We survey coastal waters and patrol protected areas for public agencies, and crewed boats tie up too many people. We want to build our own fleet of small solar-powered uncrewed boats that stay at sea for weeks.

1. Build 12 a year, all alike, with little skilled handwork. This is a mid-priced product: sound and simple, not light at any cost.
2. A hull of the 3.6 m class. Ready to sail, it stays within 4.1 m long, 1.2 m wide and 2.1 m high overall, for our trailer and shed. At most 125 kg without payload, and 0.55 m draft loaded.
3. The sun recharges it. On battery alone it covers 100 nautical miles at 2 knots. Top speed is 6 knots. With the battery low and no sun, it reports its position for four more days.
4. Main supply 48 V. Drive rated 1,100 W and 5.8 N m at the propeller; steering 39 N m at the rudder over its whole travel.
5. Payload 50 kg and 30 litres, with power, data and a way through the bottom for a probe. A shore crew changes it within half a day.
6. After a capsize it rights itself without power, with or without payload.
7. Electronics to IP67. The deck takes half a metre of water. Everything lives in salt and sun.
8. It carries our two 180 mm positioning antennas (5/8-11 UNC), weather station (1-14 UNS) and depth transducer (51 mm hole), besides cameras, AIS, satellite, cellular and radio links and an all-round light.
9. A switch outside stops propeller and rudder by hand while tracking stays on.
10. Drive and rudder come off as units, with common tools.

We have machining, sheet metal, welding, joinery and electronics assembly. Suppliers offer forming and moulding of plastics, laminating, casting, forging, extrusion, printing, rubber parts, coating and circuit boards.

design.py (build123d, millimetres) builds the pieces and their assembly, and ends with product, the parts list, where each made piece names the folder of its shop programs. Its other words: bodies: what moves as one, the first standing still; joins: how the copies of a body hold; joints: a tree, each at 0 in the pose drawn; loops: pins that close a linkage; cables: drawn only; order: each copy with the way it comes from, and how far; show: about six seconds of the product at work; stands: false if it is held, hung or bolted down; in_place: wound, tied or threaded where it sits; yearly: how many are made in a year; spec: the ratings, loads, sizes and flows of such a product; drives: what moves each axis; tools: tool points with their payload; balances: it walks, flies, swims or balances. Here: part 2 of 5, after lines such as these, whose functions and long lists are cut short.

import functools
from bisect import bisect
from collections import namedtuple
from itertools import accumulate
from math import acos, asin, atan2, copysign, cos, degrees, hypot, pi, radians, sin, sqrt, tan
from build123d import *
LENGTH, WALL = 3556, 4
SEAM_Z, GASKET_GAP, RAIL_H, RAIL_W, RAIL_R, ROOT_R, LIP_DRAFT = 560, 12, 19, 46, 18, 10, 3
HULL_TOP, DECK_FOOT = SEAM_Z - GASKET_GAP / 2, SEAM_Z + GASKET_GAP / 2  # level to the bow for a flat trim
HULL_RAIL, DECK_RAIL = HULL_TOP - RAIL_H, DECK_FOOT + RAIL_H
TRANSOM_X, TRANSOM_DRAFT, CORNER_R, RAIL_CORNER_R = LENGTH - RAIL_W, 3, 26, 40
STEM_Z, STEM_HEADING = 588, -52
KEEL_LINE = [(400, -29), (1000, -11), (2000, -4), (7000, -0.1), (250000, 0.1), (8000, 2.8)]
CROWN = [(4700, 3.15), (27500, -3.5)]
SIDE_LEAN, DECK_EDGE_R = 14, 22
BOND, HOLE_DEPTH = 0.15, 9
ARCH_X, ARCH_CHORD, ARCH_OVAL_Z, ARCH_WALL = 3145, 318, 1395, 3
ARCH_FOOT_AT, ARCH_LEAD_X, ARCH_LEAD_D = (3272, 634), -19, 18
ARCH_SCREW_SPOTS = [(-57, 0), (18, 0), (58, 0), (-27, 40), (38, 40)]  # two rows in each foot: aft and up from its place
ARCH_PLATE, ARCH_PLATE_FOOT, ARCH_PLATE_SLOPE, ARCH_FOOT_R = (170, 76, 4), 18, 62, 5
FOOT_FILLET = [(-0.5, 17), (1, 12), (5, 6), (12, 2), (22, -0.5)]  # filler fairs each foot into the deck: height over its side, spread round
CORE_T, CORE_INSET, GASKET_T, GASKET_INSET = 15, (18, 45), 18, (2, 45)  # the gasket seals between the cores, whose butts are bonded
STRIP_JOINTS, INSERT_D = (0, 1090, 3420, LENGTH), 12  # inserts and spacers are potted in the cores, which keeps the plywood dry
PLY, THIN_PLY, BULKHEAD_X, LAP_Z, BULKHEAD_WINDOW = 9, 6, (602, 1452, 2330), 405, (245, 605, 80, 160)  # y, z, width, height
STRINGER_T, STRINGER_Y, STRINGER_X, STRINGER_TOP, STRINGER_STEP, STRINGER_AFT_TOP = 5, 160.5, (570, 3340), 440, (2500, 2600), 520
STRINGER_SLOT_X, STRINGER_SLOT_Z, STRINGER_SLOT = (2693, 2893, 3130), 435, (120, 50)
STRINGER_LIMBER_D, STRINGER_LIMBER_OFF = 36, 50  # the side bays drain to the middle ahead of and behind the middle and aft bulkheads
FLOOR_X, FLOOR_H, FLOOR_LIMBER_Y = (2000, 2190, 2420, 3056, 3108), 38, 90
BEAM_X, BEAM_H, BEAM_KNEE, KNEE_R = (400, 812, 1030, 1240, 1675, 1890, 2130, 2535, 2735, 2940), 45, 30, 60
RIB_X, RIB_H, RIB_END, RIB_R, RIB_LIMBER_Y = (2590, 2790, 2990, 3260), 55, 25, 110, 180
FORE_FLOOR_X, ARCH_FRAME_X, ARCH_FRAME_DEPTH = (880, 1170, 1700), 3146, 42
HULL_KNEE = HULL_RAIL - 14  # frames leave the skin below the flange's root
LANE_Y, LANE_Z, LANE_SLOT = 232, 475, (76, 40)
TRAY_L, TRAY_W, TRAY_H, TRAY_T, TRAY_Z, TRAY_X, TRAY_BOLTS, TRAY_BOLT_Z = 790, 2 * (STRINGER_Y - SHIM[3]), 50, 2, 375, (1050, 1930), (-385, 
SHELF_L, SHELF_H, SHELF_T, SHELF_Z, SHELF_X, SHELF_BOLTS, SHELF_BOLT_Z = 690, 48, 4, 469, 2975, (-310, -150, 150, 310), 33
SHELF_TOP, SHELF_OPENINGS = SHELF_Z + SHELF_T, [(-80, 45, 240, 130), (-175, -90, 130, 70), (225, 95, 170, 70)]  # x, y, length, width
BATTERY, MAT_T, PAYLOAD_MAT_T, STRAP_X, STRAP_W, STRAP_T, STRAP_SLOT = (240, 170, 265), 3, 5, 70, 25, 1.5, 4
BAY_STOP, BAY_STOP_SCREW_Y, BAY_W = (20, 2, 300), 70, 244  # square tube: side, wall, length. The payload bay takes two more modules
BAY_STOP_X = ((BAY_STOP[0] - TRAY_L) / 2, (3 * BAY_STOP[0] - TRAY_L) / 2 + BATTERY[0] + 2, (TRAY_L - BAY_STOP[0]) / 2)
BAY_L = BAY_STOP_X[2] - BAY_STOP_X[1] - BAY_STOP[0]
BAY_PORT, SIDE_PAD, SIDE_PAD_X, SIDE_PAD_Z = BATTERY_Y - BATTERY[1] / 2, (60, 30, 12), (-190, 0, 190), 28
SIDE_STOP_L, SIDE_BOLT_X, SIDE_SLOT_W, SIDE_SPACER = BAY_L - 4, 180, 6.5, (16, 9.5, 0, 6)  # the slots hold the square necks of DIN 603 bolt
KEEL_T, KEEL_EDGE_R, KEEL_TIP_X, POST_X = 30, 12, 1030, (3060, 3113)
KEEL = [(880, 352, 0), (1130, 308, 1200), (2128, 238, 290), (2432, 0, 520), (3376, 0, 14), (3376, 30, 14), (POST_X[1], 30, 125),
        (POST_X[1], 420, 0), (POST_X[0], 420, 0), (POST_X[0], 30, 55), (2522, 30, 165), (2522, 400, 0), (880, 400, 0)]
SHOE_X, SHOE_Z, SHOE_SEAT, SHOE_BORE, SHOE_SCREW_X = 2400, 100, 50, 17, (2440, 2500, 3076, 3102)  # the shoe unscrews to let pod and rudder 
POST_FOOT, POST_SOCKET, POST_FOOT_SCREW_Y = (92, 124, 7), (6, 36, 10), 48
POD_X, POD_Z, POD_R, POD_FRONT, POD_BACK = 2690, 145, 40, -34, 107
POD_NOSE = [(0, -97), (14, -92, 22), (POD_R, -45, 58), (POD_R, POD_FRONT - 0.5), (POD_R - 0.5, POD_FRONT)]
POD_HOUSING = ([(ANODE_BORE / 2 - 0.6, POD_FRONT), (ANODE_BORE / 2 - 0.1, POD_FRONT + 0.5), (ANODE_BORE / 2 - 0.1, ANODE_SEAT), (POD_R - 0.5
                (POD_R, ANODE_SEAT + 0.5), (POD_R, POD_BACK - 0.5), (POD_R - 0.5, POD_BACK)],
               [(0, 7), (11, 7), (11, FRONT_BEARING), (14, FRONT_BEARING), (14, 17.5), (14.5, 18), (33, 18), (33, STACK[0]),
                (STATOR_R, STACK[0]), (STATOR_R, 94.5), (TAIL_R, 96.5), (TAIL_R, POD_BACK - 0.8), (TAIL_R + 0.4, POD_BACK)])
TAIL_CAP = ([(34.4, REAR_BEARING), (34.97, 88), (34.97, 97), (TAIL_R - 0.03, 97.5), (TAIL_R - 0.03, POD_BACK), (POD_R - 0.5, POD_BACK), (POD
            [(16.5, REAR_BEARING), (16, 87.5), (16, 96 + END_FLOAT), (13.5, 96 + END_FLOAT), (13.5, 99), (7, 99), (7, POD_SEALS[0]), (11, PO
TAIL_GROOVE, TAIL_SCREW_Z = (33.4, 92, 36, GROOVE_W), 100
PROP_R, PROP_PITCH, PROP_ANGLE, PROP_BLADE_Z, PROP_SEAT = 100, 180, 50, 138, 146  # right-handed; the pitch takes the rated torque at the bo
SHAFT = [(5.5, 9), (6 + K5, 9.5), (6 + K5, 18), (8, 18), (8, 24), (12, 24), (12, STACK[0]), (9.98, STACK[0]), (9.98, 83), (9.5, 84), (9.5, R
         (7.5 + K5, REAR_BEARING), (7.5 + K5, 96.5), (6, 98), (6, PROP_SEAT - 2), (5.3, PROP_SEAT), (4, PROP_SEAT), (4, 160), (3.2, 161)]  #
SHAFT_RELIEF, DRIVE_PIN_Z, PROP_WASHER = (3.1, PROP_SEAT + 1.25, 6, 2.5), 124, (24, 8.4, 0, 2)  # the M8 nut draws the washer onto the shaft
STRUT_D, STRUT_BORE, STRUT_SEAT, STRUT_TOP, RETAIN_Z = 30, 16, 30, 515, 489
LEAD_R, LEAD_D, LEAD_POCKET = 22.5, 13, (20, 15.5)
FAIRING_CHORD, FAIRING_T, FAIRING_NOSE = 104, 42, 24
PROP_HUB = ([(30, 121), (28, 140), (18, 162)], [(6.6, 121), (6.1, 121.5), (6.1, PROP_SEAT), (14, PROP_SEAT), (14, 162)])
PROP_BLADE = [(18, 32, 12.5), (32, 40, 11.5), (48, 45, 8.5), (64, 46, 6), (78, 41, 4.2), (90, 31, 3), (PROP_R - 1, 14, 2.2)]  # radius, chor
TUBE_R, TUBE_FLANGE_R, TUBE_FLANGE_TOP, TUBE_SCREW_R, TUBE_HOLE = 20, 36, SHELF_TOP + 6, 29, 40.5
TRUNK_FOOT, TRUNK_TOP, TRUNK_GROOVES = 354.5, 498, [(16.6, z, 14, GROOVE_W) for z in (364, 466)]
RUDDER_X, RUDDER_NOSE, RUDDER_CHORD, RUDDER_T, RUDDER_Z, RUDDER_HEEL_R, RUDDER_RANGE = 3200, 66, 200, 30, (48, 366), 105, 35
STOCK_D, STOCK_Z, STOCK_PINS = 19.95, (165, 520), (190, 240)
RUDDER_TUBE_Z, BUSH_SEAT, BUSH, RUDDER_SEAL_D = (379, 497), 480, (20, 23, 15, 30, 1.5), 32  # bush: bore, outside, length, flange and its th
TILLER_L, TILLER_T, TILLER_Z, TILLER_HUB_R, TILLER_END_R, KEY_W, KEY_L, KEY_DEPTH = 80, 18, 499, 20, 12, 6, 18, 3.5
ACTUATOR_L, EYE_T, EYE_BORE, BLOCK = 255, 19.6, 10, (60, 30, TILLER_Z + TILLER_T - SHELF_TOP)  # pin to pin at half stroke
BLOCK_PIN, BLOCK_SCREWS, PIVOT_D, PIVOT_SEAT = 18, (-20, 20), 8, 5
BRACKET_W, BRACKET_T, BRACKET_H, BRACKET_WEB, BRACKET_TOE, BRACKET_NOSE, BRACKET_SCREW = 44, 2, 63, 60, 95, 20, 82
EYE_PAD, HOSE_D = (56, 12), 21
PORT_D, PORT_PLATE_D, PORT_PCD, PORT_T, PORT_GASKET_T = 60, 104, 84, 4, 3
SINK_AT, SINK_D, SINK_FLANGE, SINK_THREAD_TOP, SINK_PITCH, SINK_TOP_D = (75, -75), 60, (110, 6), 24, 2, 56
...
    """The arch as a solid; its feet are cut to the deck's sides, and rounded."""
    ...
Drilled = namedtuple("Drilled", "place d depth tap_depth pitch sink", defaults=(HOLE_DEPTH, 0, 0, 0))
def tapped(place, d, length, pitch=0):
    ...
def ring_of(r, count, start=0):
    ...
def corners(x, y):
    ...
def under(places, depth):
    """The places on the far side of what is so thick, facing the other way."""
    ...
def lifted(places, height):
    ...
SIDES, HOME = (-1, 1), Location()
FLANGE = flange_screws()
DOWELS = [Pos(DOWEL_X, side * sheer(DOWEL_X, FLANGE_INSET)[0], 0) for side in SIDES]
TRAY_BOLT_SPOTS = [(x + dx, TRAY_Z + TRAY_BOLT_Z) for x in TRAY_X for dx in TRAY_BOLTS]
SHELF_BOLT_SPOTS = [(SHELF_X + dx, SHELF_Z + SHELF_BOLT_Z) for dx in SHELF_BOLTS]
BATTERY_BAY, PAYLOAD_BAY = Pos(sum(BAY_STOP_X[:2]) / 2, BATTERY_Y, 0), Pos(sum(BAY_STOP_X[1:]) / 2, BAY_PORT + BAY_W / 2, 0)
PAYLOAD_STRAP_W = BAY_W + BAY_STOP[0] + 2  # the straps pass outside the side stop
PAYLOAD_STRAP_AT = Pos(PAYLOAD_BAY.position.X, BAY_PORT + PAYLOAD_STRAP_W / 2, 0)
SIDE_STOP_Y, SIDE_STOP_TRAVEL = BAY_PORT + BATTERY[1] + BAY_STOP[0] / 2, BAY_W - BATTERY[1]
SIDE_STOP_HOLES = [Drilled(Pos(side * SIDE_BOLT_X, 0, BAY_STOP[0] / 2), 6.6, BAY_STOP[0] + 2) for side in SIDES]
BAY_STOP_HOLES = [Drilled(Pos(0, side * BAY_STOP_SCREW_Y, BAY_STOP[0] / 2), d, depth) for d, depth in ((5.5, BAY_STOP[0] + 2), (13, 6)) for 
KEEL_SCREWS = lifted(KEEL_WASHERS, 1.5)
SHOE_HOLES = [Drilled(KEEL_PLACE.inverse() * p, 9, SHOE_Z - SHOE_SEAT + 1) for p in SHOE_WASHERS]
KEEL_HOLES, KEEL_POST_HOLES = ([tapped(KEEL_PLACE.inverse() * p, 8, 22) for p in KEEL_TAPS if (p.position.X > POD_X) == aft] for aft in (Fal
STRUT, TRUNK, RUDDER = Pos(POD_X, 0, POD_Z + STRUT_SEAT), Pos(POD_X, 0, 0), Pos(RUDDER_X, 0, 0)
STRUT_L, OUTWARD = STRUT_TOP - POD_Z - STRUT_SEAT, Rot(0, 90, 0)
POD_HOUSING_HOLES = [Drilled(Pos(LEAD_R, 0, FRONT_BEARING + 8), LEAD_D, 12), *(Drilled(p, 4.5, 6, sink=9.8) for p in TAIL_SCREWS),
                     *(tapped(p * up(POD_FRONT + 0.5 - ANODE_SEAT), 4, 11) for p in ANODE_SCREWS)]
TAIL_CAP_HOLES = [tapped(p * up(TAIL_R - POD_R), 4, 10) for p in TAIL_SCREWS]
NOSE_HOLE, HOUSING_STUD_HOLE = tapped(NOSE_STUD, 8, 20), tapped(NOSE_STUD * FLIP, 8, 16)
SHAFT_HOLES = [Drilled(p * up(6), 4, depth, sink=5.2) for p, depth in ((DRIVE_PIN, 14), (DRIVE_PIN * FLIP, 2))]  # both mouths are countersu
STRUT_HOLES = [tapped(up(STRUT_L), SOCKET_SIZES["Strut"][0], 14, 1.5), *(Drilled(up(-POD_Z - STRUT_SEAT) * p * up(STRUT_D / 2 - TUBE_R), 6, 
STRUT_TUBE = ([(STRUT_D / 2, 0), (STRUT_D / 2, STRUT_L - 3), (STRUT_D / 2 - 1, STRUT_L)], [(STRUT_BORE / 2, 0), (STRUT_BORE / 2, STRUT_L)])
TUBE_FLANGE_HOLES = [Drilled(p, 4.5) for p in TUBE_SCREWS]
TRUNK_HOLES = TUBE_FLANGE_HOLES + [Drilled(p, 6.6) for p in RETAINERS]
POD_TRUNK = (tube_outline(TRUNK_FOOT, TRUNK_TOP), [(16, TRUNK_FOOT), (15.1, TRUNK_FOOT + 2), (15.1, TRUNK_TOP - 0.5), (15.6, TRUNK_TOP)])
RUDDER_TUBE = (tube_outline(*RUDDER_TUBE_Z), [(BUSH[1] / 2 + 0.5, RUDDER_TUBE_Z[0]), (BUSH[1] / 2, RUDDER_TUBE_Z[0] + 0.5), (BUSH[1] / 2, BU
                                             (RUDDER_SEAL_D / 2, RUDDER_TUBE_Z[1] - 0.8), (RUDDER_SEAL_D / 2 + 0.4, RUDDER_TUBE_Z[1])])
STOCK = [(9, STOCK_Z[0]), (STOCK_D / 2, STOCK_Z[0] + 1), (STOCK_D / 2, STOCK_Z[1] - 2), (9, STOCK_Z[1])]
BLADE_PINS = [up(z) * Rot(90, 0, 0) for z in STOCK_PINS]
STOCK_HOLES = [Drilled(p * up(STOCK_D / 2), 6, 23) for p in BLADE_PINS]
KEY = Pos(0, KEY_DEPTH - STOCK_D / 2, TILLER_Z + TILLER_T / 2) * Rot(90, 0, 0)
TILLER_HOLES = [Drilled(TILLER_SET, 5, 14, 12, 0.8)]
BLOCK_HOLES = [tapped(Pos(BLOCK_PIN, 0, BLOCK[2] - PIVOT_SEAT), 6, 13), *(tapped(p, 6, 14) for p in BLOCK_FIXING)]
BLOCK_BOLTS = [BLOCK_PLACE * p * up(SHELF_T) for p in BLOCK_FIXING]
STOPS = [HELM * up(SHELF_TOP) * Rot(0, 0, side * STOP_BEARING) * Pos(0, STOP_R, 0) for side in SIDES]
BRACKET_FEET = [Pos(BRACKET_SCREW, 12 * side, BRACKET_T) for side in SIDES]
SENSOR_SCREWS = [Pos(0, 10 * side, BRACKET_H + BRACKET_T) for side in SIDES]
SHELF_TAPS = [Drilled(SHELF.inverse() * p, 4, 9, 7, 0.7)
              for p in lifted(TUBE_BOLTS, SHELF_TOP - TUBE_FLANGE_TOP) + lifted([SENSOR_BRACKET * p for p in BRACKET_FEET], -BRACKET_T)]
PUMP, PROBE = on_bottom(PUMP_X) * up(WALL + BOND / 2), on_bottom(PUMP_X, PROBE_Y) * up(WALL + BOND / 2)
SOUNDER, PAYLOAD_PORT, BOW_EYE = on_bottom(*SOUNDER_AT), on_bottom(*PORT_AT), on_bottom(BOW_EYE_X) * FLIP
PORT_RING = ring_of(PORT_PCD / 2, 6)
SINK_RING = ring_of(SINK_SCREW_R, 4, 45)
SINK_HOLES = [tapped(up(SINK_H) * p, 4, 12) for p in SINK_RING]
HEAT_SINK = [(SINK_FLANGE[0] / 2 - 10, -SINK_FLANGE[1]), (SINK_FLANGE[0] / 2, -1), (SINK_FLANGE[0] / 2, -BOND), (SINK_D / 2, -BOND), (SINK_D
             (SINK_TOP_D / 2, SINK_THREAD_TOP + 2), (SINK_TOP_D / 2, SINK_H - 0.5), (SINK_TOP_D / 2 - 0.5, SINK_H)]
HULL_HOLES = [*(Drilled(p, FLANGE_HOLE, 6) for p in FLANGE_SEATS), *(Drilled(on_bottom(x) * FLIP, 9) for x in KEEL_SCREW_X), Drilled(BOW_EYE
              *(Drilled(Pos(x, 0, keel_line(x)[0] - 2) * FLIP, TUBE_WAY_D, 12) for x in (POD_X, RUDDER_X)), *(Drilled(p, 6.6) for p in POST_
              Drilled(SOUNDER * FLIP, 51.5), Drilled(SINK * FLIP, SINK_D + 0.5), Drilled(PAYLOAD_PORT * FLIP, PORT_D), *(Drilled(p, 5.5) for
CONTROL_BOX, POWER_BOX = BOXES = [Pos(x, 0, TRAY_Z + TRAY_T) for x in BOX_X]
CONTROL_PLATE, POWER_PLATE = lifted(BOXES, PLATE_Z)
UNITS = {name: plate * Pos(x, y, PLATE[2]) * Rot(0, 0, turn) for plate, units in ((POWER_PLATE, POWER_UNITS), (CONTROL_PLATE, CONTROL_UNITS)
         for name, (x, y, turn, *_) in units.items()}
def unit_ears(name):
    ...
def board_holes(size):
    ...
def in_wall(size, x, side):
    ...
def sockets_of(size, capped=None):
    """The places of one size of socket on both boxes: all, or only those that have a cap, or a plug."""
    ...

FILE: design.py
POWER_EARS, CONTROL_EARS = ([UNITS[name] * p for name in units for p in unit_ears(name)] for units in (POWER_UNITS, CONTROL_UNITS))
UNIT_SCREWS = lifted(POWER_EARS + CONTROL_EARS, EAR_T)
AUTOPILOT_PLACE, FUSE_BOARD_PLACE = (CONTROL_PLATE * Pos(*at, PLATE[2] + STANDOFF_H) for at in (AUTOPILOT_AT, FUSE_BOARD_AT))
STANDOFFS = [board * p * up(-STANDOFF_H) for board, size in ((AUTOPILOT_PLACE, AUTOPILOT), (FUSE_BOARD_PLACE, FUSE_BOARD)) for p in board_holes(size)]
SINK_SEATS = [Pos(*SINK_AT, PLATE[2]) * p for p in SINK_RING]
SINK_SCREWS = [POWER_PLATE * p * up(-0.12) for p in SINK_SEATS]  # sunk below the motor controller's sole
POWER_PLATE_HOLES = [*(Drilled(POWER_PLATE.inverse() * p, 3, 7, 5, 0.5) for p in POWER_EARS), *(Drilled(p, 4.5, 6, sink=9.2) for p in SINK_SEATS)]
CONTROL_TAPS = [Drilled(CONTROL_PLATE.inverse() * p, 3, 7, 5, 0.5) for p in CONTROL_EARS + STANDOFFS]
COAX_SOCKETS, SENSOR_SOCKETS, SMALL_SOCKETS, LARGE_SOCKETS, SOLAR_SOCKETS = (sockets_of(size) for size in ("Coax", "Sensor", "Small", "Large", "Solar"))
(PAYLOAD_SOCKET,), (SHORE_SOCKET,), (MOTOR_SOCKET,) = (sockets_of(size) for size in ("Payload", "Shore", "Heavy"))
SMALL_PLUGS, (PAYLOAD_CAP,) = sockets_of("Small", False), sockets_of("Small", True)
BATTERY_GLANDS = [POWER_BOX * in_wall("Small", x, 1) for x in BATTERY_GLAND_X]
COAX_NUTS, SMALL_BOX_NUTS, LARGE_BOX_NUTS, (MOTOR_NUT,) = (under(places, BOX_WALL) for places in (
    COAX_SOCKETS, [*SENSOR_SOCKETS, *SMALL_SOCKETS, *SOLAR_SOCKETS, PAYLOAD_SOCKET, *BATTERY_GLANDS], [*LARGE_SOCKETS, SHORE_SOCKET], [MOTOR_SOCKET]))
SINK_GASKET_PLACE = POWER_BOX * Pos(*SINK_AT, (BOX_WALL + PLATE_Z - SINK_GASKET[2]) / 2)

PANELS = [on_deck(x, 0) for x in PANEL_X]
PANEL_HOLE = on_deck(PANEL_X[1] + PANEL_LEAD[0], PANEL_LEAD[1])
PANEL_BOSS, BOSS_HOLE = PANEL_HOLE * up(-WALL - 0.02) * FLIP, Drilled(up(GLAND_BOSS[1]), 12, GLAND_BOSS[1] + 6, GLAND_BOSS[1] + 3, 1.5)
PANEL_EYES = [up(-CROWN[1][0]) * Rot(0, degrees((x - PANEL_HEAD) / CROWN[1][0]), 0) * Pos(0, side * PANEL_SCREW_Y, CROWN[1][0]) for x in PANEL_SCREW_X for side in SIDES]
PANEL_BOLTS = [panel * p for panel in PANELS for p in PANEL_EYES]
PANEL_SCREWS, PANEL_NUTS = lifted(PANEL_BOLTS, PANEL[2]), under(PANEL_BOLTS, WALL)
HANDLES = [on_deck(BOW_HANDLE_X, 0), on_transom(0, STERN_HANDLE_Z)]
HANDLE_FEET = [h * Pos(0, side * HANDLE_SPAN / 2, 0) for h in HANDLES for side in SIDES]
FOOT_HOLES = [Pos(side * FOOT_SCREW, 0, 0) for side in SIDES]
HANDLE_SCREWS = [foot * p * up(FOOT_T) for foot in HANDLE_FEET for p in FOOT_HOLES]
HANDLE_PLATES = under(HANDLE_FEET[:2], WALL + FOOT_L ** 2 / 8 / CROWN[0][0]) + under(HANDLE_FEET[2:], WALL + TRANSOM_PAD_T)
HANDLE_NUTS = [plate * p * up(FOOT_T) for plate in HANDLE_PLATES for p in FOOT_HOLES]
POSTS = [on_deck(x, 0) for x in MUSHROOM_X]
POST_HOLE = tapped(FLIP, 8, 18)
MUSHROOMS = [post * up(POST_H) * Rot(0, 0, degrees(atan2(-y, post.position.X - x))) for post, (x, y) in zip(POSTS, MUSHROOM_GLANDS)]
DECK_GLANDS, TRANSOM_GLAND = [on_deck(*at) for at in MUSHROOM_GLANDS], on_transom(*STERN_GLAND)
CAMERA_POST_SEAT = on_deck(*CAMERA_POST_AT)
CAMERA_POST_PLACE = CAMERA_POST_SEAT * up(CAMERA_POST_SEAL[3])
CAMERA_POST_TOP = CAMERA_POST_PLACE * up(CAMERA_POST[2])
POST_CAMERA = CAMERA_POST_TOP * up(CAMERA_POST_SEAL[3])
POST_PADS = [p * up(-WALL - POST_PAD ** 2 / 8 / r) * FLIP for p, r in zip([*lifted(MUSHROOMS, -POST_H), CAMERA_POST_SEAT], (CROWN[0][0], CROWN[1][0], CROWN[1][0]))]
POST_WASHERS, CAMERA_POST_WASHER = lifted(POST_PADS[:2], CORE_T), POST_PADS[2] * up(CORE_T)
CAMERA_POST_HOLES = [tapped(p, 12, 19, 1.5) for p in (up(CAMERA_POST[2]), FLIP)]
ENTRY_PLACE, KNOB, HATCH = on_deck(*ENTRY_AT), on_deck(*KNOB_AT), on_deck(HATCH_X, 0)
ENTRY_GLANDS = [Pos(ENTRY[0] / 2, side * PAIR_Y, 20) * OUTWARD for side in SIDES]
PAIRS = [on_deck(PAIR_X, ENTRY_AT[1] + side * PAIR_Y) * up(PAD_T) for side in SIDES]
JUNCTION_PLACE = on_deck(JUNCTION_X, 0) * up(-WALL - 0.03) * FLIP
JUNCTION_PORTS = [Pos(0, y, JUNCTION[2]) for y in (-72, -50, -28, 40, 66)]
HATCH_RING = ring_of(HATCH_SCREW_R, 6, 30)
HATCH_SCREWS = [HATCH * p * up(6) for p in HATCH_RING]
HATCH_NUTS = [HATCH * p * up(-WALL - p.position.X ** 2 / 2 / CROWN[1][0] - 0.02) * FLIP for p in HATCH_RING]
WINDOW_PLACE = on_side(WINDOW_X, WINDOW_Z, -1)
PANE, FRAME = lifted([WINDOW_PLACE], PANE_SEAL_T) + lifted([WINDOW_PLACE], PANE_SEAL_T + PANE_T)
WINDOW_BOLTS = [WINDOW_PLACE * Pos(x, y, 0) for x, y in WINDOW_SCREWS]
OUTLET, VENT, INLET = (on_side(x, STARBOARD_Z, 1) for x in (OUTLET_X, VENT_X, INLET_X))
HOSE_ENDS = [PUMP * Pos(0, 32, 44) * Rot(-90, 0, 0), OUTLET * up(-18) * FLIP]
TUBE_MOUNT = Pos(*TUBE_AT)
RAKE, MOUNT_FACE = Rot(0, TUBE_RAKE, 0), on_transom(TUBE_AT[1], MOUNT_Z)
STERN_TUBE, MOUNT_BOLTS = TUBE_MOUNT * RAKE * up(-TUBE_SOCKET), [MOUNT_FACE * p for p in corners(MOUNT_SCREWS[1], MOUNT_SCREWS[0])]
TUBE_CAP_TOP, LIGHT_SCREWS = TUBE_CAP[0][-1][1], ring_of(LIGHT_SCREW_R, 2, 90)
TOP_LIGHT = STERN_TUBE * up(TUBE_SOCKET + TUBE_H + TUBE_CAP_TOP)
TUBE_CAP_HOLES = [Drilled(Pos(*LIGHT_LEAD_AT, TUBE_CAP_TOP), LIGHT_LEAD_WAY, 30), *(tapped(up(TUBE_CAP_TOP) * p, 4, 9) for p in LIGHT_SCREWS)]
TRANSOM_PAD = on_transom(0, TRANSOM_PAD_Z[0]) * up(-WALL - TRANSOM_PAD_T) * Rot(0, 0, 90)
ARCH_SOLES = [on_side(*ARCH_FOOT_AT, side) for side in SIDES]
ARCH_PLATES = [ARCH_SOLES[0] * up(-WALL - ARCH_PLATE[2]), ARCH_SOLES[1] * up(-WALL) * FLIP]
ARCH_FEET = [sole * Pos(x, -side * rise, 0) for side, sole in zip(SIDES, ARCH_SOLES) for x, rise in ARCH_SCREW_SPOTS]
ARCH_LEADS = [sole * Pos(ARCH_LEAD_X, 0, 0) for sole in ARCH_SOLES]
ARCH_SCREWS = under(ARCH_FEET, WALL + ARCH_PLATE[2])
DECK_HOLES = [*(Drilled(p * up(-FOOT_T), 5.5) for p in HANDLE_SCREWS), *(Drilled(p, 9) for p in POSTS),
              *(Drilled(p, 12.5) for p in (*DECK_GLANDS, CAMERA_POST_SEAT, PANEL_HOLE, VENT)), *(Drilled(p, 16.5) for p in (TRANSOM_GLAND, OUTLET)),
              Drilled(ENTRY_PLACE * Pos(ENTRY_HOLE_X, 0, 0), 25), Drilled(KNOB, 22.5), Drilled(INLET, 25.5), *(Drilled(p, 4.5) for p in PANEL_BOLTS),
              *(Drilled(HATCH * p, HATCH_SAW) for p in ring_of(HATCH_CUT_R, HATCH_CUTS)), *(Drilled(HATCH * p, 4.5) for p in HATCH_RING),
              *(Drilled(p, 5.5) for p in WINDOW_BOLTS + MOUNT_BOLTS), *(Drilled(WINDOW_PLACE * Pos(x, 0, 0), WINDOW_PORT_D) for x in WINDOW_PORTS),
              *(Drilled(p, 6.6) for p in ARCH_FEET), *(Drilled(p, ARCH_LEAD_D) for p in ARCH_LEADS)]

WEDGES = [on_arch(x, side * angle) for x, angle in (WHIPS, STUBS) for side in SIDES]
WEDGE_TOP = Rot(0, WEDGE_ANGLE, 0) * up(WEDGE_H)
AERIALS = [wedge * WEDGE_TOP for wedge in WEDGES]
WEDGE_FEET = [up(-WEDGE_SOLE_R) * Rot(0, side * degrees(WEDGE_SCREW / WEDGE_SOLE_R), 0) * up(WEDGE_SOLE_R) for side in SIDES]
WEDGE_RIVETS = [wedge * p for wedge in WEDGES for p in WEDGE_FEET]
WEDGE_SCREWS = lifted(WEDGE_RIVETS, WEDGE_FLANGE[2])
STACK_PLACE = Pos(STACK_X, 0, STACK_Z)
SADDLE_NUTS = [on_arch(STACK_X + dx, angle) for dx, angle in SADDLE_SCREWS]
TIES = ring_of(TIE_R, 3, 60)
STACK_CAMERA_SCREWS = [up(STACK_COLLAR[1][-2][1]) * p * FLIP for p in ring_of(STACK_CAMERA_SCREW, 2, 90)]
COLLAR_HOLES = [*(Drilled(up(STACK_CAMERA_Z) * p, 5.5) for p in TIES), Drilled(Pos(STACK_LEAD_R, 0, STACK_CAMERA_Z), 8),
                *(Drilled(p * FLIP * up(6), 3.4) for p in STACK_CAMERA_SCREWS)]
CAP_HOLES, WEATHER_MOUNT_HOLES = ([Drilled(up(z) * p, 5.5, 11) for p in TIES] for z in (CAP_TOP, CAP_TOP + MOUNT_FLANGE))
CROWN_SEAL, FOOT_LEADS, CROWN_LEADS = Location(on_arch(STACK_X, 0).position), ring_of(4, 4), [Pos(x, 0, 0) for x in (0, 8)]
ARCH_RIVETS = under(ARCH_FEET, 0) + SADDLE_NUTS
ARCH_HOLES = [*(Drilled(p, RIVET_HOLES[6], 6.5) for p in ARCH_RIVETS), *(Drilled(p, RIVET_HOLES[4], 6.5) for p in WEDGE_RIVETS),
              *(Drilled(p * FLIP, ARCH_LEAD_D, 6) for p in ARCH_LEADS), *(Drilled(p, WEDGE_HOLE, 7) for p in WEDGES), Drilled(CROWN_SEAL * up(1), STACK_HOLE, 15)]


# ======================================================================== Features that many pieces share
ON_FLOOR, HANGING = (Align.CENTER, Align.CENTER, Align.MIN), (Align.CENTER, Align.CENTER, Align.MAX)


def turned(outer, inner=(), grooves=()):
    """A solid about z from its outer and inner outlines, both rising, and its grooves."""
    back = list(inner[::-1]) or [(0, outer[-1][1]), (0, outer[0][1])]
    if inner and inner[0][0] == 0:
        back.append((0, outer[0][1]))
    if inner and inner[-1][0] == 0:
        back.insert(0, (0, outer[-1][1]))
    points = [*outer, *back, outer[0][:2]]
    with BuildPart(mode=Mode.PRIVATE) as part:
        with BuildSketch(Plane.XZ):
            with BuildLine():
                for a, b in zip(points, points[1:]):
                    if len(b) == 3:
                        RadiusArc(a[:2], b[:2], -b[2])
                    elif a[:2] != b:
                        Line(a[:2], b)
            make_face()
            for root, z, mouth, width in grooves:
                with Locations(((root + mouth) / 2, z)):
                    Rectangle(abs(mouth - root), width, mode=Mode.SUBTRACT)
        revolve(axis=Axis.Z)
    return part.part


def sleeve(outside, bore, z0, z1):
    return turned([(outside / 2, z0), (outside / 2, z1)], [(bore / 2, z0), (bore / 2, z1)] if bore else ())


def drill_cuts(holes):
    """What the drill, tap and countersink take out."""
    @functools.cache
    def tool(d, depth, tap_depth, pitch, sink):
        core = (d - pitch) / 2
        outline = [(0, -depth - core * tan(radians(31)) * (d <= 25)), (core, -depth)] + ([(core, -tap_depth), (d / 2, -tap_depth)] if pitch else [])
        return turned(outline + ([(d / 2, (d - sink) / 2), (sink / 2 + 1, 1)] if sink else [(d / 2, 1.5)]))
    return [hole.place * tool(*hole[1:]) for hole in holes]


def foil(chord, thick, edge=0.8):
    """A symmetric four-digit foil from its nose at the origin, with a blunt trailing edge."""
    spots = [(k / 12) ** 2 for k in range(13)]
    side = [(chord * u, 5 * thick * (0.2969 * sqrt(u) - 0.126 * u - 0.3516 * u ** 2 + 0.2843 * u ** 3 - 0.1036 * u ** 4) + edge * u) for u in spots]
    points = [Vector(x, -y) for x, y in side[:0:-1]] + [Vector(x, y) for x, y in side]
    return Face(Wire([Edge.make_spline(points, parameters=list(range(25))), Edge.make_line(points[-1], points[0])]))


def disc_plate(outside, bore, thick, holes=(), d=5.5):
    with BuildPart() as plate:
        with BuildSketch():
            Circle(outside / 2)
            if bore:
                Circle(bore / 2, mode=Mode.SUBTRACT)
            with Locations(*holes):
                Circle(d / 2, mode=Mode.SUBTRACT)
        extrude(amount=thick)
    return plate.part


# ======================================================================== Shells, flange and frames
def make_hull():
    with BuildPart() as hull:
        add(hull_body(0))
        add(hull_body(WALL, HULL_TOP + 5), mode=Mode.SUBTRACT)
        add(drill_cuts(HULL_HOLES), mode=Mode.SUBTRACT)
    return hull.part

def make_deck():
    with BuildPart() as deck:
        add(deck_body(0))
        add(deck_body(WALL, DECK_FOOT - 5), mode=Mode.SUBTRACT)
        add(drill_cuts(DECK_HOLES), mode=Mode.SUBTRACT)
    return deck.part


def make_arch():
    with BuildPart() as arch:
        add(arch_body(0))
        add(arch_body(ARCH_WALL), mode=Mode.SUBTRACT)
        add(drill_cuts(ARCH_HOLES), mode=Mode.SUBTRACT)
    return arch.part


@functools.cache
def make_port_fillet():
    foot = arch_foot(-1)
    def section(height, spread):
        edges = arch_loft(0).intersect(Plane(foot * up(height))).faces().sort_by(Axis.Z)[0].outer_wire().order_edges()
        normal, middle = Plane(foot).z_dir, Wire(edges).center(CenterOf.BOUNDING_BOX)
        points = []
        for edge, t in ((edge, k / 8) for edge in edges for k in range(8)):
            out = (edge % t).cross(normal)
            points.append(edge @ t + out * copysign(spread, out.dot(edge @ t - middle)))
        return Wire([Edge.make_spline(points, periodic=True, parameters=list(range(len(points) + 1)))])
    with BuildPart() as filler:
        add(Solid.make_loft([section(*row) for row in FOOT_FILLET]))
        add([arch_loft(0), deck_body(0)], mode=Mode.SUBTRACT)
    return filler.part


def make_starboard_fillet():
    with BuildPart() as filler:
        mirror(make_port_fillet(), about=Plane.XZ)
    return filler.part


def make_arch_plate():
    with BuildPart() as plate:
        with BuildSketch() as outline:
            with Locations((0, -ARCH_PLATE_FOOT)):
                Trapezoid(*ARCH_PLATE[:2], ARCH_PLATE_SLOPE, align=(Align.CENTER, Align.MIN))
            fillet(outline.vertices(), 8)
            with Locations(*ARCH_SCREW_SPOTS):
                Circle(3.3, mode=Mode.SUBTRACT)
            with Locations((ARCH_LEAD_X, 0)):
                Circle(ARCH_LEAD_D / 2 + 2, mode=Mode.SUBTRACT)
        extrude(amount=ARCH_PLATE[2])
    return plate.part


def flange_strip(stretch, insets, thick, hole):
    """One length of the strip that runs round the flange: 0 the bow, 1 a side, 2 the stern."""
    x0, x1 = STRIP_JOINTS[stretch:stretch + 2]
    with BuildPart() as strip:
        with BuildSketch():
            add(plan(insets[0], LENGTH - insets[0], RAIL_CORNER_R - insets[0]))
            add(plan(insets[1], LENGTH - insets[1], CORNER_R), mode=Mode.SUBTRACT)
            with Locations(((x0 + x1) / 2, 500 * (stretch == 1))):
                Rectangle(x1 - x0, 1000, mode=Mode.INTERSECT)
            with Locations(*FLANGE, *DOWELS):
                Circle(hole / 2, mode=Mode.SUBTRACT)
        extrude(amount=thick, dir=(0, 0, 1))
    return strip.part


def make_bow_core():
    return flange_strip(0, CORE_INSET, CORE_T, INSERT_D)


def make_side_core():
    return flange_strip(1, CORE_INSET, CORE_T, INSERT_D)


def make_stern_core():
    return flange_strip(2, CORE_INSET, CORE_T, INSERT_D)


def make_bow_gasket():
    return flange_strip(0, GASKET_INSET, GASKET_T, INSERT_D + 1)


def make_side_gasket():
    return flange_strip(1, GASKET_INSET, GASKET_T, INSERT_D + 1)


def make_stern_gasket():
    return flange_strip(2, GASKET_INSET, GASKET_T, INSERT_D + 1)


def hull_cut(plane):
    """The room inside the hull on a plane, laid flat."""
    return plane.to_local_coords(hull_loft(WALL + BOND / 3).intersect(plane).faces()[0])


def bulkhead(number):
    x = BULKHEAD_X[number] + THIN_PLY * (number == 2)
    knee, top, half = HULL_KNEE, crown(x)[0] - WALL - 1, sheer(x, RAIL_W + 16)[0]
    shoulder = half - (top - DECK_RAIL) * tan(radians(SIDE_LEAN))
    with BuildPart() as plate:
        with BuildSketch() as outline:
            add(hull_cut(Plane.YZ.offset(x)))
            split(bisect_by=Plane.XZ.offset(-knee), keep=Keep.TOP)
            Polygon((half, knee), (half, DECK_RAIL), (shoulder, top), (-shoulder, top), (-half, DECK_RAIL), (-half, knee), align=None)
            fillet(outline.vertices().group_by(Axis.Y)[-1], 25)
            with Locations((0, (top - 50 + LANE_Z) / 2)):
                RectangleRounded(2 * STRINGER_Y + 20, top - 50 - LANE_Z, 40, mode=Mode.SUBTRACT)
            with Locations((0, keel_line(x)[0] + WALL)):
                Circle(20, mode=Mode.SUBTRACT)  # limber hole
            with Locations(*((side * (STRINGER_Y + STRINGER_T / 2), LAP_Z) for side in SIDES)):
                Rectangle(STRINGER_T + 0.3, 120, align=(Align.CENTER, Align.MAX), mode=Mode.SUBTRACT)
            if number:
                with Locations(*((side * LANE_Y, LANE_Z) for side in SIDES)):
                    SlotOverall(*LANE_SLOT, mode=Mode.SUBTRACT)
                with Locations(*((side * BULKHEAD_WINDOW[0], BULKHEAD_WINDOW[1]) for side in SIDES)):
                    RectangleRounded(*BULKHEAD_WINDOW[2:], 25, mode=Mode.SUBTRACT)
            else:
                with Locations((0, top)):
                    RectangleRounded(POST_PAD, 2 * (CORE_T + 2), 6, mode=Mode.SUBTRACT)  # clears the antenna post's pad
        extrude(amount=THIN_PLY, dir=(0, 0, 1))
    return plate.part


def make_fore_bulkhead():
    return bulkhead(0)


def make_middle_bulkhead():
    return bulkhead(1)


def make_aft_bulkhead():
    return bulkhead(2)


def floor(x):
    """Carries the keel's side load and the sea's slap from the skin to the stringers."""
    bottom = keel_line(x)[0] + WALL
    with BuildPart() as plate:
        with BuildSketch():
            with Locations((0, min(bottom + FLOOR_H, TRAY_Z - 3))):
                Rectangle(2 * STRINGER_Y - BOND, 2 * FLOOR_H, align=(Align.CENTER, Align.MAX))
            add(hull_cut(Plane.YZ.offset(x)), mode=Mode.INTERSECT)
            with Locations(*((side * FLOOR_LIMBER_Y, on_bottom(x, FLOOR_LIMBER_Y).position.Z + WALL) for side in SIDES)):
                Circle(8, mode=Mode.SUBTRACT)  # limber holes
        extrude(amount=PLY, dir=(0, 0, 1))
    return plate.part


def make_bow_floor():
    return floor(FORE_FLOOR_X[0])


def make_fore_floor():
    return floor(FORE_FLOOR_X[1])


def make_middle_floor():
    return floor(FORE_FLOOR_X[2])


def make_floor():
    return floor(FLOOR_X[0] + PLY)


def rib_top(x):
    return keel_line(x)[0] + WALL + RIB_H


def rib(x):
    """Runs unbroken across the bottom and up both bilges; the stringers are notched over it."""
    with BuildPart() as plate:
        with BuildSketch() as outline:
            add(hull_cut(Plane.YZ.offset(x + THIN_PLY)))
            split(bisect_by=Plane.XZ.offset(-HULL_KNEE), keep=Keep.TOP)
            with Locations((0, rib_top(x))):
                RectangleRounded(outline.sketch.bounding_box().size.X - 2 * RIB_END, 3 * RIB_R, RIB_R, align=(Align.CENTER, Align.MIN), mode=Mode.SUBTRACT)
            with Locations(*((side * y, on_bottom(x, y).position.Z + WALL) for side in SIDES for y in (FLOOR_LIMBER_Y, RIB_LIMBER_Y))):
                Circle(8, mode=Mode.SUBTRACT)  # limber holes
        extrude(amount=THIN_PLY, dir=(0, 0, 1))
    return plate.part


def make_rib_a():
    return rib(RIB_X[0])


def make_rib_b():
    return rib(RIB_X[1])


def make_rib_c():
    return rib(RIB_X[2])


def make_rib_d():
    return rib(RIB_X[3])


def deck_frame(x, thick=THIN_PLY, depth=BEAM_H, knee=BEAM_KNEE):
    """Spans the deck, and runs down each of its sides to the flange."""
    faces, foot, lean = (x, x + thick), DECK_RAIL + ROOT_R, radians(SIDE_LEAN)
    top = min(z - WALL / cos(radians(slope)) for z, slope in map(crown, faces))
    half, shoulder = (min(sheer(at, RAIL_W + (z - DECK_RAIL) * tan(lean) + WALL / cos(lean))[0] for at in faces) for z in (foot, top))
    with BuildPart() as frame:
        with BuildSketch():
            for across, down, radius, mode in ((0, 0, DECK_EDGE_R, Mode.ADD), (knee, depth, min(KNEE_R, top - depth - foot), Mode.SUBTRACT)):
                with BuildSketch(mode=mode) as outline:
                    with Locations((0, foot)):
                        Trapezoid(2 * (half - across), top - down - foot, degrees(atan2(top - foot, half - shoulder)), align=(Align.CENTER, Align.MIN))
                    fillet(outline.vertices().group_by(Axis.Y)[-1], radius)
        extrude(amount=thick)
    return frame.part


def make_deck_beam_a():
    return deck_frame(BEAM_X[0])


def make_deck_beam_b():
    return deck_frame(BEAM_X[1])


def make_deck_beam_c():
    return deck_frame(BEAM_X[2])


def make_deck_beam_d():
    return deck_frame(BEAM_X[3])


def make_deck_beam_e():
    return deck_frame(BEAM_X[4])


def make_deck_beam_f():
    return deck_frame(BEAM_X[5])


def make_deck_beam_g():
    return deck_frame(BEAM_X[6])


def make_deck_beam_h():
    return deck_frame(BEAM_X[7])


def make_deck_beam_i():
    return deck_frame(BEAM_X[8])


def make_deck_beam_j():
    return deck_frame(BEAM_X[9])


def make_arch_frame():
    """Ties the deck's sides together ahead of the arch's feet, as the transom does behind them."""
    return deck_frame(ARCH_FRAME_X, PLY, ARCH_FRAME_DEPTH, ARCH_FRAME_DEPTH)


def make_transom_pad():
    (y0, y1), here = TRANSOM_PAD_Y, TRANSOM_PAD.inverse()
    with BuildPart() as pad:
        with BuildSketch():
            with Locations((y0, 0)):
                RectangleRounded(y1 - y0, TRANSOM_PAD_Z[1] - TRANSOM_PAD_Z[0], 10, align=(Align.MIN, Align.MIN))
            for places, d in ((HANDLE_SCREWS[4:] + MOUNT_BOLTS, 9), ([TRANSOM_GLAND], 36)):
                with Locations(*(tuple((here * p).position)[:2] for p in places)):
                    Circle(d / 2, mode=Mode.SUBTRACT)
        extrude(amount=TRANSOM_PAD_T)
    return pad.part


def make_post_pad():
    with BuildPart() as pad:
        with BuildSketch():
            Circle(POST_PAD / 2)
            Circle(6.25, mode=Mode.SUBTRACT)
            with Locations((-POST_PAD_NOTCH[0], 0)):
                SlotOverall(POST_PAD, POST_PAD_NOTCH[1], align=(Align.MAX, Align.CENTER), mode=Mode.SUBTRACT)  # for the gland's nut
        extrude(amount=CORE_T)
    return pad.part


def make_stringer():
    (x0, x1), (step0, step1) = STRINGER_X, STRINGER_STEP
    with BuildPart() as plate:
        with BuildSketch():
            Polygon((x0, 300), (x1, 300), (x1, STRINGER_AFT_TOP), (step1, STRINGER_AFT_TOP), (step0, STRINGER_TOP), (x0, STRINGER_TOP), align=None)
            add(hull_cut(STRINGER_SIDE), mode=Mode.INTERSECT)
            with Locations(*((x + THIN_PLY / 2, LAP_Z) for x in BULKHEAD_X)):
                Rectangle(THIN_PLY + 0.3, 60, align=(Align.CENTER, Align.MIN), mode=Mode.SUBTRACT)
            with Locations(*((x + THIN_PLY / 2, rib_top(x) + BOND) for x in RIB_X)):
                Rectangle(THIN_PLY + 0.3, 2 * RIB_H, align=(Align.CENTER, Align.MAX), mode=Mode.SUBTRACT)
            with Locations(*((x + side * STRINGER_LIMBER_OFF, keel_line(x)[0] + 14) for x in BULKHEAD_X[1:] for side in SIDES)):
                Circle(STRINGER_LIMBER_D / 2, mode=Mode.SUBTRACT)  # limber holes
            with Locations(*((x, STRINGER_SLOT_Z) for x in STRINGER_SLOT_X)):
                SlotOverall(*STRINGER_SLOT, mode=Mode.SUBTRACT)
            with Locations(*TRAY_BOLT_SPOTS, *SHELF_BOLT_SPOTS):
                Circle(3.5, mode=Mode.SUBTRACT)
        extrude(amount=STRINGER_T, dir=(0, 0, 1))
    return plate.part


STRINGER_SIDE = Plane.XZ.offset(STRINGER_Y + STRINGER_T)


def channel(length, height, thick, bolts, bolt_z):
    """A tray that fits between the stringers, bent at a radius of one and a half thicknesses."""
    with BuildPart(mode=Mode.PRIVATE) as tray:
        with BuildSketch(Plane.YZ):
            with Locations((0, height)):
                RectangleRounded(TRAY_W, 2 * height, 2.5 * thick)
                RectangleRounded(TRAY_W - 2 * thick, 2 * (height - thick), 1.5 * thick, mode=Mode.SUBTRACT)
            Rectangle(TRAY_W + 2, 2 * height, mode=Mode.INTERSECT)
        extrude(amount=length / 2, both=True)
        with Locations(*(Pos(x, 0, bolt_z) * Rot(90, 0, 0) for x in bolts)):
            Cylinder(2.75, TRAY_W + 2, mode=Mode.SUBTRACT)
    return tray.part


def make_battery_tray():
    with BuildPart() as tray:
        add(channel(TRAY_L, TRAY_H, TRAY_T, TRAY_BOLTS, TRAY_BOLT_Z))
        with BuildSketch():
            for bay, span, width, opening in ((BATTERY_BAY, 2 * STRAP_X, BATTERY[1], (80, 110)), (PAYLOAD_STRAP_AT, BAY_L / 2, PAYLOAD_STRAP_W, (120, 200))):
                with Locations(bay):
                    RectangleRounded(*opening, 20)
                    with GridLocations(span, width + STRAP_SLOT, 2, 2):
                        SlotOverall(STRAP_W + 6, STRAP_SLOT)
            with Locations((BATTERY_BAY.position.X, 90)):
                RectangleRounded(180, 70, 20)
            with Locations(*((PAYLOAD_BAY.position.X + side * SIDE_BOLT_X, SIDE_STOP_Y + SIDE_STOP_TRAVEL / 2) for side in SIDES)):
                RectangleRounded(SIDE_SLOT_W, SIDE_STOP_TRAVEL + SIDE_SLOT_W, 0.5)
            with Locations(*((x, side * BAY_STOP_SCREW_Y) for x in BAY_STOP_X for side in SIDES)):
                Circle(2.75)
        extrude(amount=TRAY_T, mode=Mode.SUBTRACT)
    return tray.part


def make_box_tray():
    with BuildPart() as tray:
        add(channel(TRAY_L, TRAY_H, TRAY_T, TRAY_BOLTS, TRAY_BOLT_Z))
        with BuildSketch():
            with Locations(*((x - TRAY_X[1], 0) for x in BOX_X)):
                RectangleRounded(280, 220, 25)
                with Locations(*corners(*BOX_LUG)):
                    Circle(2.75)
        extrude(amount=TRAY_T, mode=Mode.SUBTRACT)
    return tray.part


def make_drive_shelf():
    def flat(places):
        return [(p.position.X - SHELF_X, p.position.Y) for p in places]
    with BuildPart() as shelf:
        add(channel(SHELF_L, SHELF_H, SHELF_T, SHELF_BOLTS, SHELF_BOLT_Z))
        with BuildSketch():
            with Locations(*flat([TRUNK, RUDDER])):
                Circle(TUBE_HOLE / 2)
            with Locations(*flat(BLOCK_BOLTS)):
                Circle(3.3)
            with Locations(*flat(STOPS)):
                Circle(4.5)
            with Locations(*flat(KEEL_SCREWS[-1:])):
                Circle(22)  # way to the keel post's screw
            for x, y, *size in SHELF_OPENINGS:
                with Locations((x, y)):
                    RectangleRounded(*size, 25)
        extrude(amount=SHELF_T, mode=Mode.SUBTRACT)
        add(drill_cuts(SHELF_TAPS), mode=Mode.SUBTRACT)
    return shelf.part


def make_battery_mat():
    with BuildPart() as mat:
        with BuildSketch():
            RectangleRounded(BATTERY[0] - 6, BATTERY[1] - 10, 10)
        extrude(amount=MAT_T)
    return mat.part


def make_payload_mat():
    with BuildPart() as mat:
        with BuildSketch():
            RectangleRounded(BAY_L - 6, BAY_W - 6, 10)
            with Locations(*((side * SIDE_BOLT_X, BAY_W / 2) for side in SIDES)):
                SlotCenterToCenter(2 * SIDE_STOP_TRAVEL, SIDE_SPACER[0] + 4, rotation=90, mode=Mode.SUBTRACT)  # ways for the side stop's spacers
        extrude(amount=PAYLOAD_MAT_T)
    return mat.part


def stop_tube(section, length, holes):
    side, wall, _ = BAY_STOP
    with BuildPart() as stop:
        with BuildSketch(section):
            Rectangle(side, side)
            Rectangle(side - 2 * wall, side - 2 * wall, mode=Mode.SUBTRACT)
        extrude(amount=length / 2, both=True)
        add(drill_cuts(holes), mode=Mode.SUBTRACT)
    return stop.part


def make_bay_stop():
    return stop_tube(Plane.XZ, BAY_STOP[2], BAY_STOP_HOLES)


def make_side_stop():
    return stop_tube(Plane.YZ, SIDE_STOP_L, SIDE_STOP_HOLES)


def make_side_pad():
    with BuildPart() as pad:
        with BuildSketch():
            RectangleRounded(*SIDE_PAD[:2], 5)
        extrude(amount=SIDE_PAD[2])
    return pad.part


def keel_outline():
    with BuildSketch(mode=Mode.PRIVATE) as outline:
        Polygon(*(corner[:2] for corner in KEEL), align=None)
        for x, z, r in KEEL:
            if r:
                fillet(outline.vertices().sort_by_distance((x, z))[0], r)
    return outline.face()


def keel_bed():
    """All that lies above the keel's bed on the hull, or ahead of its tip."""
    line = fair_line((0, STEM_Z), STEM_HEADING, KEEL_LINE, -BOND)
    with BuildSketch(mode=Mode.PRIVATE) as bed:
        with BuildLine():
            add(line)
            Polyline(line[-1] @ 1, (LENGTH, keel_line(LENGTH)[0] - BOND), (LENGTH, 700), (0, 700), line[0] @ 0)
        make_face()
        Rectangle(KEEL_TIP_X, 700, align=(Align.MIN, Align.MIN))
    return bed.face()


def keel_share(piece, margin=0):
    """The part of the plate that becomes the keel, the post or the shoe, with a margin over its joints."""
    shoe, (x0, x1) = piece == "shoe", {"keel": (KEEL_TIP_X - margin, POD_X), "post": (POD_X, LENGTH), "shoe": (0, LENGTH)}[piece]
    with BuildSketch(mode=Mode.PRIVATE) as share:
        with Locations((x0, -20)):
            Rectangle(x1 - x0, 700, align=(Align.MIN, Align.MIN))
        with Locations((SHOE_X + 0.3 - margin, SHOE_Z + margin) if shoe else (SHOE_X + margin, SHOE_Z - margin)):
            RectangleRounded(LENGTH, 300, 10 if shoe else 8, align=(Align.MIN, Align.MAX), mode=Mode.INTERSECT if shoe else Mode.SUBTRACT)
    return share.face()


def keel_piece(piece, cuts):
    with BuildPart() as keel:
        extrude(keel_outline(), KEEL_T, dir=(0, 0, 1))
        faces = keel.faces().filter_by(Plane.XY)
        fillet(faces.edges().filter_by(lambda e: e.center().Y < 370), KEEL_EDGE_R)
        extrude(up(-1) * keel_bed(), KEEL_T + 2, dir=(0, 0, 1), mode=Mode.SUBTRACT)
        extrude(up(-1) * keel_share(piece), KEEL_T + 2, dir=(0, 0, 1), mode=Mode.INTERSECT)
        add(cuts, mode=Mode.SUBTRACT)
    return keel.part


def make_keel():
    return keel_piece("keel", drill_cuts(KEEL_HOLES))


def make_keel_post():
    return keel_piece("post", drill_cuts(KEEL_POST_HOLES))


def make_keel_shoe():
    counterbore = Cylinder(SHOE_BORE / 2, SHOE_SEAT + 1, align=ON_FLOOR, mode=Mode.PRIVATE)
    return keel_piece("shoe", [hole.place * counterbore for hole in SHOE_HOLES] + drill_cuts(SHOE_HOLES))


def make_post_foot():
    """A socket round the top of the keel post, whose flange spans two floors."""
    wall, depth, blend = POST_SOCKET
    def section(gap):
        return RectangleRounded(POST_X[1] - POST_X[0] + 2 * gap, KEEL_T + 2 * gap, KEEL_EDGE_R + gap)
    with BuildPart() as foot:
        with BuildSketch(Plane.XY.offset(-BOND / 2)):
            RectangleRounded(*POST_FOOT[:2], 30)
        extrude(amount=BOND / 2 - POST_FOOT[2])
        with BuildSketch(Plane.XY.offset(-POST_FOOT[2])):
            section(wall)
        extrude(amount=POST_FOOT[2] - depth)
        fillet(foot.faces().filter_by(Plane.XY).sort_by(Axis.Z)[1].inner_wires()[0].edges(), blend)
        fillet(foot.edges().group_by(Axis.Z)[0], wall - 2)
        with BuildSketch(Plane(Rot(0, KEEL_LINE[-1][1], 0))):
            section(BOND)
        extrude(amount=2 * depth, both=True, mode=Mode.SUBTRACT)
        with Locations(*((0, side * POST_FOOT_SCREW_Y) for side in SIDES)):
            Cylinder(3.3, 3 * POST_FOOT[2], mode=Mode.SUBTRACT)
    return foot.part


def make_heat_sink():
    with BuildPart() as sink:
        add(turned(HEAT_SINK))
        add(drill_cuts(SINK_HOLES), mode=Mode.SUBTRACT)
    return sink.part


def make_sink_gasket():
    return disc_plate(*SINK_GASKET)


def make_bow_eye_pad():
    with BuildPart() as pad:
        with Locations(up(WALL + EYE_PAD[1])):
            Cylinder(EYE_PAD[0] / 2, 2 * EYE_PAD[1], align=HANGING)
            Cylinder(4.5, 3 * EYE_PAD[1], align=HANGING, mode=Mode.SUBTRACT)
        add((BOW_EYE * FLIP).inverse() * hull_loft(WALL + BOND), mode=Mode.INTERSECT)
    return pad.part


def make_payload_plate():
    return disc_plate(PORT_PLATE_D, 0, PORT_T, PORT_RING)


def make_payload_gasket():
    return disc_plate(PORT_PLATE_D, PORT_D + 4, PORT_GASKET_T, PORT_RING)


# ======================================================================== Propulsion
def make_pod_nose():
    with BuildPart() as nose:
        add(turned(POD_NOSE))
        add(drill_cuts([NOSE_HOLE]), mode=Mode.SUBTRACT)
    return nose.part


def make_pod_housing():
    with BuildPart() as housing:
        add(turned(*POD_HOUSING))
        with Locations(Pos(STRUT_SEAT, 0, 0) * OUTWARD):
            Cylinder(STRUT_D / 2 + 0.1, POD_R, align=ON_FLOOR, mode=Mode.SUBTRACT)
            Cylinder(LEAD_POCKET[0] / 2, STRUT_SEAT - LEAD_POCKET[1], align=HANGING, mode=Mode.SUBTRACT)
        add(drill_cuts([HOUSING_STUD_HOLE, *POD_HOUSING_HOLES]), mode=Mode.SUBTRACT)
    return housing.part


def make_tail_cap():
    with BuildPart() as cap:
        add(turned(*TAIL_CAP, [TAIL_GROOVE]))
        add(drill_cuts(TAIL_CAP_HOLES), mode=Mode.SUBTRACT)
    return cap.part


def make_propeller_shaft():
    with BuildPart() as shaft:
        add(turned(SHAFT, grooves=[SHAFT_RELIEF]))
        add(drill_cuts(SHAFT_HOLES), mode=Mode.SUBTRACT)
    return shaft.part


def make_strut_tube():
    with BuildPart() as tube:
        add(turned(*STRUT_TUBE))
        add(drill_cuts(STRUT_HOLES), mode=Mode.SUBTRACT)
    return tube.part


def make_strut_fairing():
    with BuildPart() as fairing:
        extrude(Pos(-FAIRING_NOSE, 0, POD_Z + 20) * foil(FAIRING_CHORD, FAIRING_T), 220, dir=(0, 0, 1))
        split(bisect_by=Plane(TRUNK.inverse() * on_bottom(POD_X) * up(-2 * BOND)), keep=Keep.BOTTOM)
        with Locations(up(POD_Z) * OUTWARD):
            Cylinder(POD_R + BOND, 3 * FAIRING_CHORD, mode=Mode.SUBTRACT)
        add(turned([(19, POD_Z), (19, POD_Z + POD_R + 5), (STRUT_D / 2 + 0.15, POD_Z + POD_R + 10), (STRUT_D / 2 + 0.15, 400)]), mode=Mode.SUBTRACT)  # clears the weld
    return fairing.part


def make_propeller():
    sections = [Pos(r, 0, PROP_BLADE_Z) * Rot(degrees(atan2(PROP_PITCH, 2 * pi * r)), 0, 0) * Location(Plane.YZ) * Pos(-0.45 * chord, 0, 0) * foil(chord, thick, 0.5)
                for r, chord, thick in PROP_BLADE]
    with BuildPart() as propeller:
        add(turned(*PROP_HUB))
        with PolarLocations(0, 2):
            add(Solid.make_loft([face.outer_wire() for face in sections]))
        with BuildSketch(Plane.XY.offset(DRIVE_PIN_Z + 2)):
            SlotOverall(36, 4.2, rotation=90)
        extrude(amount=-8, mode=Mode.SUBTRACT)
    return propeller.part


def make_pod_trunk():
    with BuildPart() as trunk:
        add(turned(*POD_TRUNK, TRUNK_GROOVES))
        add(drill_cuts(TRUNK_HOLES), mode=Mode.SUBTRACT)
    return trunk.part


def make_tube_foot():
    with BuildPart() as foot:
        add(turned([(42, -4), (42, 6), (25, 14), (25, 26)], [(TUBE_R + 0.15, -4), (TUBE_R + 0.15, 25), (TUBE_R + 1, 26)]))
        split(bisect_by=Plane(Rot(0, -KEEL_LINE[-1][1], 0)), keep=Keep.TOP)
    return foot.part

# ======================================================================== Steering
def make_rudder_blade():
    def level(turn):
        """The section at so many degrees round the blade's heel."""
        back = RUDDER_HEEL_R * (1 - cos(radians(turn)))
        z = RUDDER_Z[0] + RUDDER_HEEL_R * (sin(radians(80)) - sin(radians(turn)))
        return Pos(back - RUDDER_NOSE, 0, z) * foil(RUDDER_CHORD - back, RUDDER_T * (1 - back / RUDDER_CHORD))
    bore, collar = BUSH[0] / 2 + BOND, RUDDER_TUBE_Z[0] - BUSH[4] - 0.3
    with BuildPart() as blade:
        loft([level(turn) for turn in range(80, -1, -10)])
        extrude(level(0), RUDDER_Z[1] - level(0).center().Z, dir=(0, 0, 1))
        add(sleeve(28, 0, RUDDER_Z[1] - 1, collar))
        add(turned([(bore, STOCK_Z[0]), (bore, collar - 1), (bore + 1.1, collar + 0.1)]), mode=Mode.SUBTRACT)
        with Locations(*BLADE_PINS):
            Cylinder(3, 2 * RUDDER_T, mode=Mode.SUBTRACT)
    return blade.part


def make_rudder_stock():
    with BuildPart() as stock:
        add(turned(STOCK))
        with BuildSketch(Plane(KEY)):
            SlotOverall(KEY_L, KEY_W, rotation=90)
        extrude(amount=KEY_W, mode=Mode.SUBTRACT)
        add(drill_cuts(STOCK_HOLES), mode=Mode.SUBTRACT)
    return stock.part


def make_rudder_tube():
    with BuildPart() as tube:
        add(turned(*RUDDER_TUBE))
        add(drill_cuts(TUBE_FLANGE_HOLES), mode=Mode.SUBTRACT)
    return tube.part


def tiller_outline():
    with BuildSketch(mode=Mode.PRIVATE) as outline:
        Circle(TILLER_HUB_R)
        SlotCenterPoint((0, TILLER_L / 2), (0, TILLER_L), 2 * TILLER_END_R)
        fillet(outline.vertices().filter_by(lambda v: 10 < v.Y < TILLER_HUB_R), 10)
    return outline.face()


KEYWAY_TO = STOCK_D / 2 - KEY_DEPTH + KEY_W + 0.3


def make_tiller():
    bore = BUSH[0] / 2
    with BuildPart() as tiller:
        extrude(tiller_outline(), TILLER_T, dir=(0, 0, 1))
        add(turned([(bore + 0.5, 0), (bore, 0.5), (bore, TILLER_T - 0.5), (bore + 0.5, TILLER_T)]), mode=Mode.SUBTRACT)
        with Locations((0, TILLER_L, TILLER_T)):
            Cylinder(PIVOT_D / 2, PIVOT_SEAT, align=HANGING, mode=Mode.SUBTRACT)
        Box(KEY_W, KEYWAY_TO, TILLER_T, align=(Align.CENTER, Align.MAX, Align.MIN), mode=Mode.SUBTRACT)
        add(drill_cuts([*TILLER_HOLES, Drilled(Pos(0, TILLER_L, TILLER_T), 6, TILLER_T + 4, TILLER_T + 2, 1)]), mode=Mode.SUBTRACT)
    return tiller.part


def make_actuator_block():
    with BuildPart() as block:
        Box(*BLOCK, align=ON_FLOOR)
        with Locations((BLOCK_PIN, 0, BLOCK[2])):
            Cylinder(PIVOT_D / 2, PIVOT_SEAT, align=HANGING, mode=Mode.SUBTRACT)
        add(drill_cuts(BLOCK_HOLES), mode=Mode.SUBTRACT)
    return block.part


def make_sensor_bracket():
    t, r = BRACKET_T, 1.5 * BRACKET_T
    with BuildPart() as bracket:
        with BuildSketch(Plane.XZ) as side:
            Polygon((-BRACKET_NOSE, BRACKET_H), (BRACKET_WEB, BRACKET_H), (BRACKET_WEB, 0), (BRACKET_TOE, 0), (BRACKET_TOE, t), (BRACKET_WEB + t, t),
                    (BRACKET_WEB + t, BRACKET_H + t), (-BRACKET_NOSE, BRACKET_H + t), align=None)
            for x, z, radius in ((0, BRACKET_H, r), (t, t, r), (0, 0, r + t), (t, BRACKET_H + t, r + t)):
                fillet(side.vertices().sort_by_distance((BRACKET_WEB + x, z))[0], radius)
        extrude(amount=BRACKET_W / 2, both=True)
        with Locations(*BRACKET_FEET):
            Cylinder(2.25, 3 * t, mode=Mode.SUBTRACT)
        with Locations(*SENSOR_SCREWS):
            Cylinder(1.7, 3 * t, mode=Mode.SUBTRACT)
    return bracket.part


# ======================================================================== In the boxes
def mounting_plate(taps):
    with BuildPart() as plate:
        with BuildSketch():
            RectangleRounded(*PLATE[:2], 6)
            with Locations(*corners(*PLATE_SCREW)):
                Circle(2.25, mode=Mode.SUBTRACT)
        extrude(amount=PLATE[2])
        add(drill_cuts(taps), mode=Mode.SUBTRACT)
    return plate.part


def make_power_plate():
    return mounting_plate(POWER_PLATE_HOLES)


def make_control_plate():
    return mounting_plate(CONTROL_TAPS)


def bare_board(size):
    with BuildPart() as board:
        with BuildSketch():
            Rectangle(*size)
            with Locations(*board_holes(size)):
                Circle(1.6, mode=Mode.SUBTRACT)
        extrude(amount=BOARD_T)
    return board.part


def make_autopilot_board():
    return bare_board(AUTOPILOT)


def make_fuse_board():
    return bare_board(FUSE_BOARD)


# ======================================================================== On deck
def make_handle():
    with BuildPart() as handle:
        with BuildLine(Plane.YZ):
            FilletPolyline((-HANDLE_SPAN / 2, 0), (-HANDLE_SPAN / 2, HANDLE_RISE), (HANDLE_SPAN / 2, HANDLE_RISE), (HANDLE_SPAN / 2, 0), radius=HANDLE_BEND)
        with BuildSketch():
            with Locations((0, -HANDLE_SPAN / 2)):
                Circle(HANDLE_D / 2)
                Circle(HANDLE_D / 2 - HANDLE_WALL, mode=Mode.SUBTRACT)
        sweep()
    return handle.part


def foot_plate(socket):
    with BuildPart() as plate:
        with BuildSketch():
            SlotOverall(FOOT_L, FOOT_W)
            with Locations(*FOOT_HOLES):
                Circle(2.75, mode=Mode.SUBTRACT)
            if socket:
                Circle(HANDLE_D / 2 + 0.1, mode=Mode.SUBTRACT)
        extrude(amount=FOOT_T)
    return plate.part


def make_handle_foot():
    return foot_plate(True)


def make_handle_plate():
    return foot_plate(False)
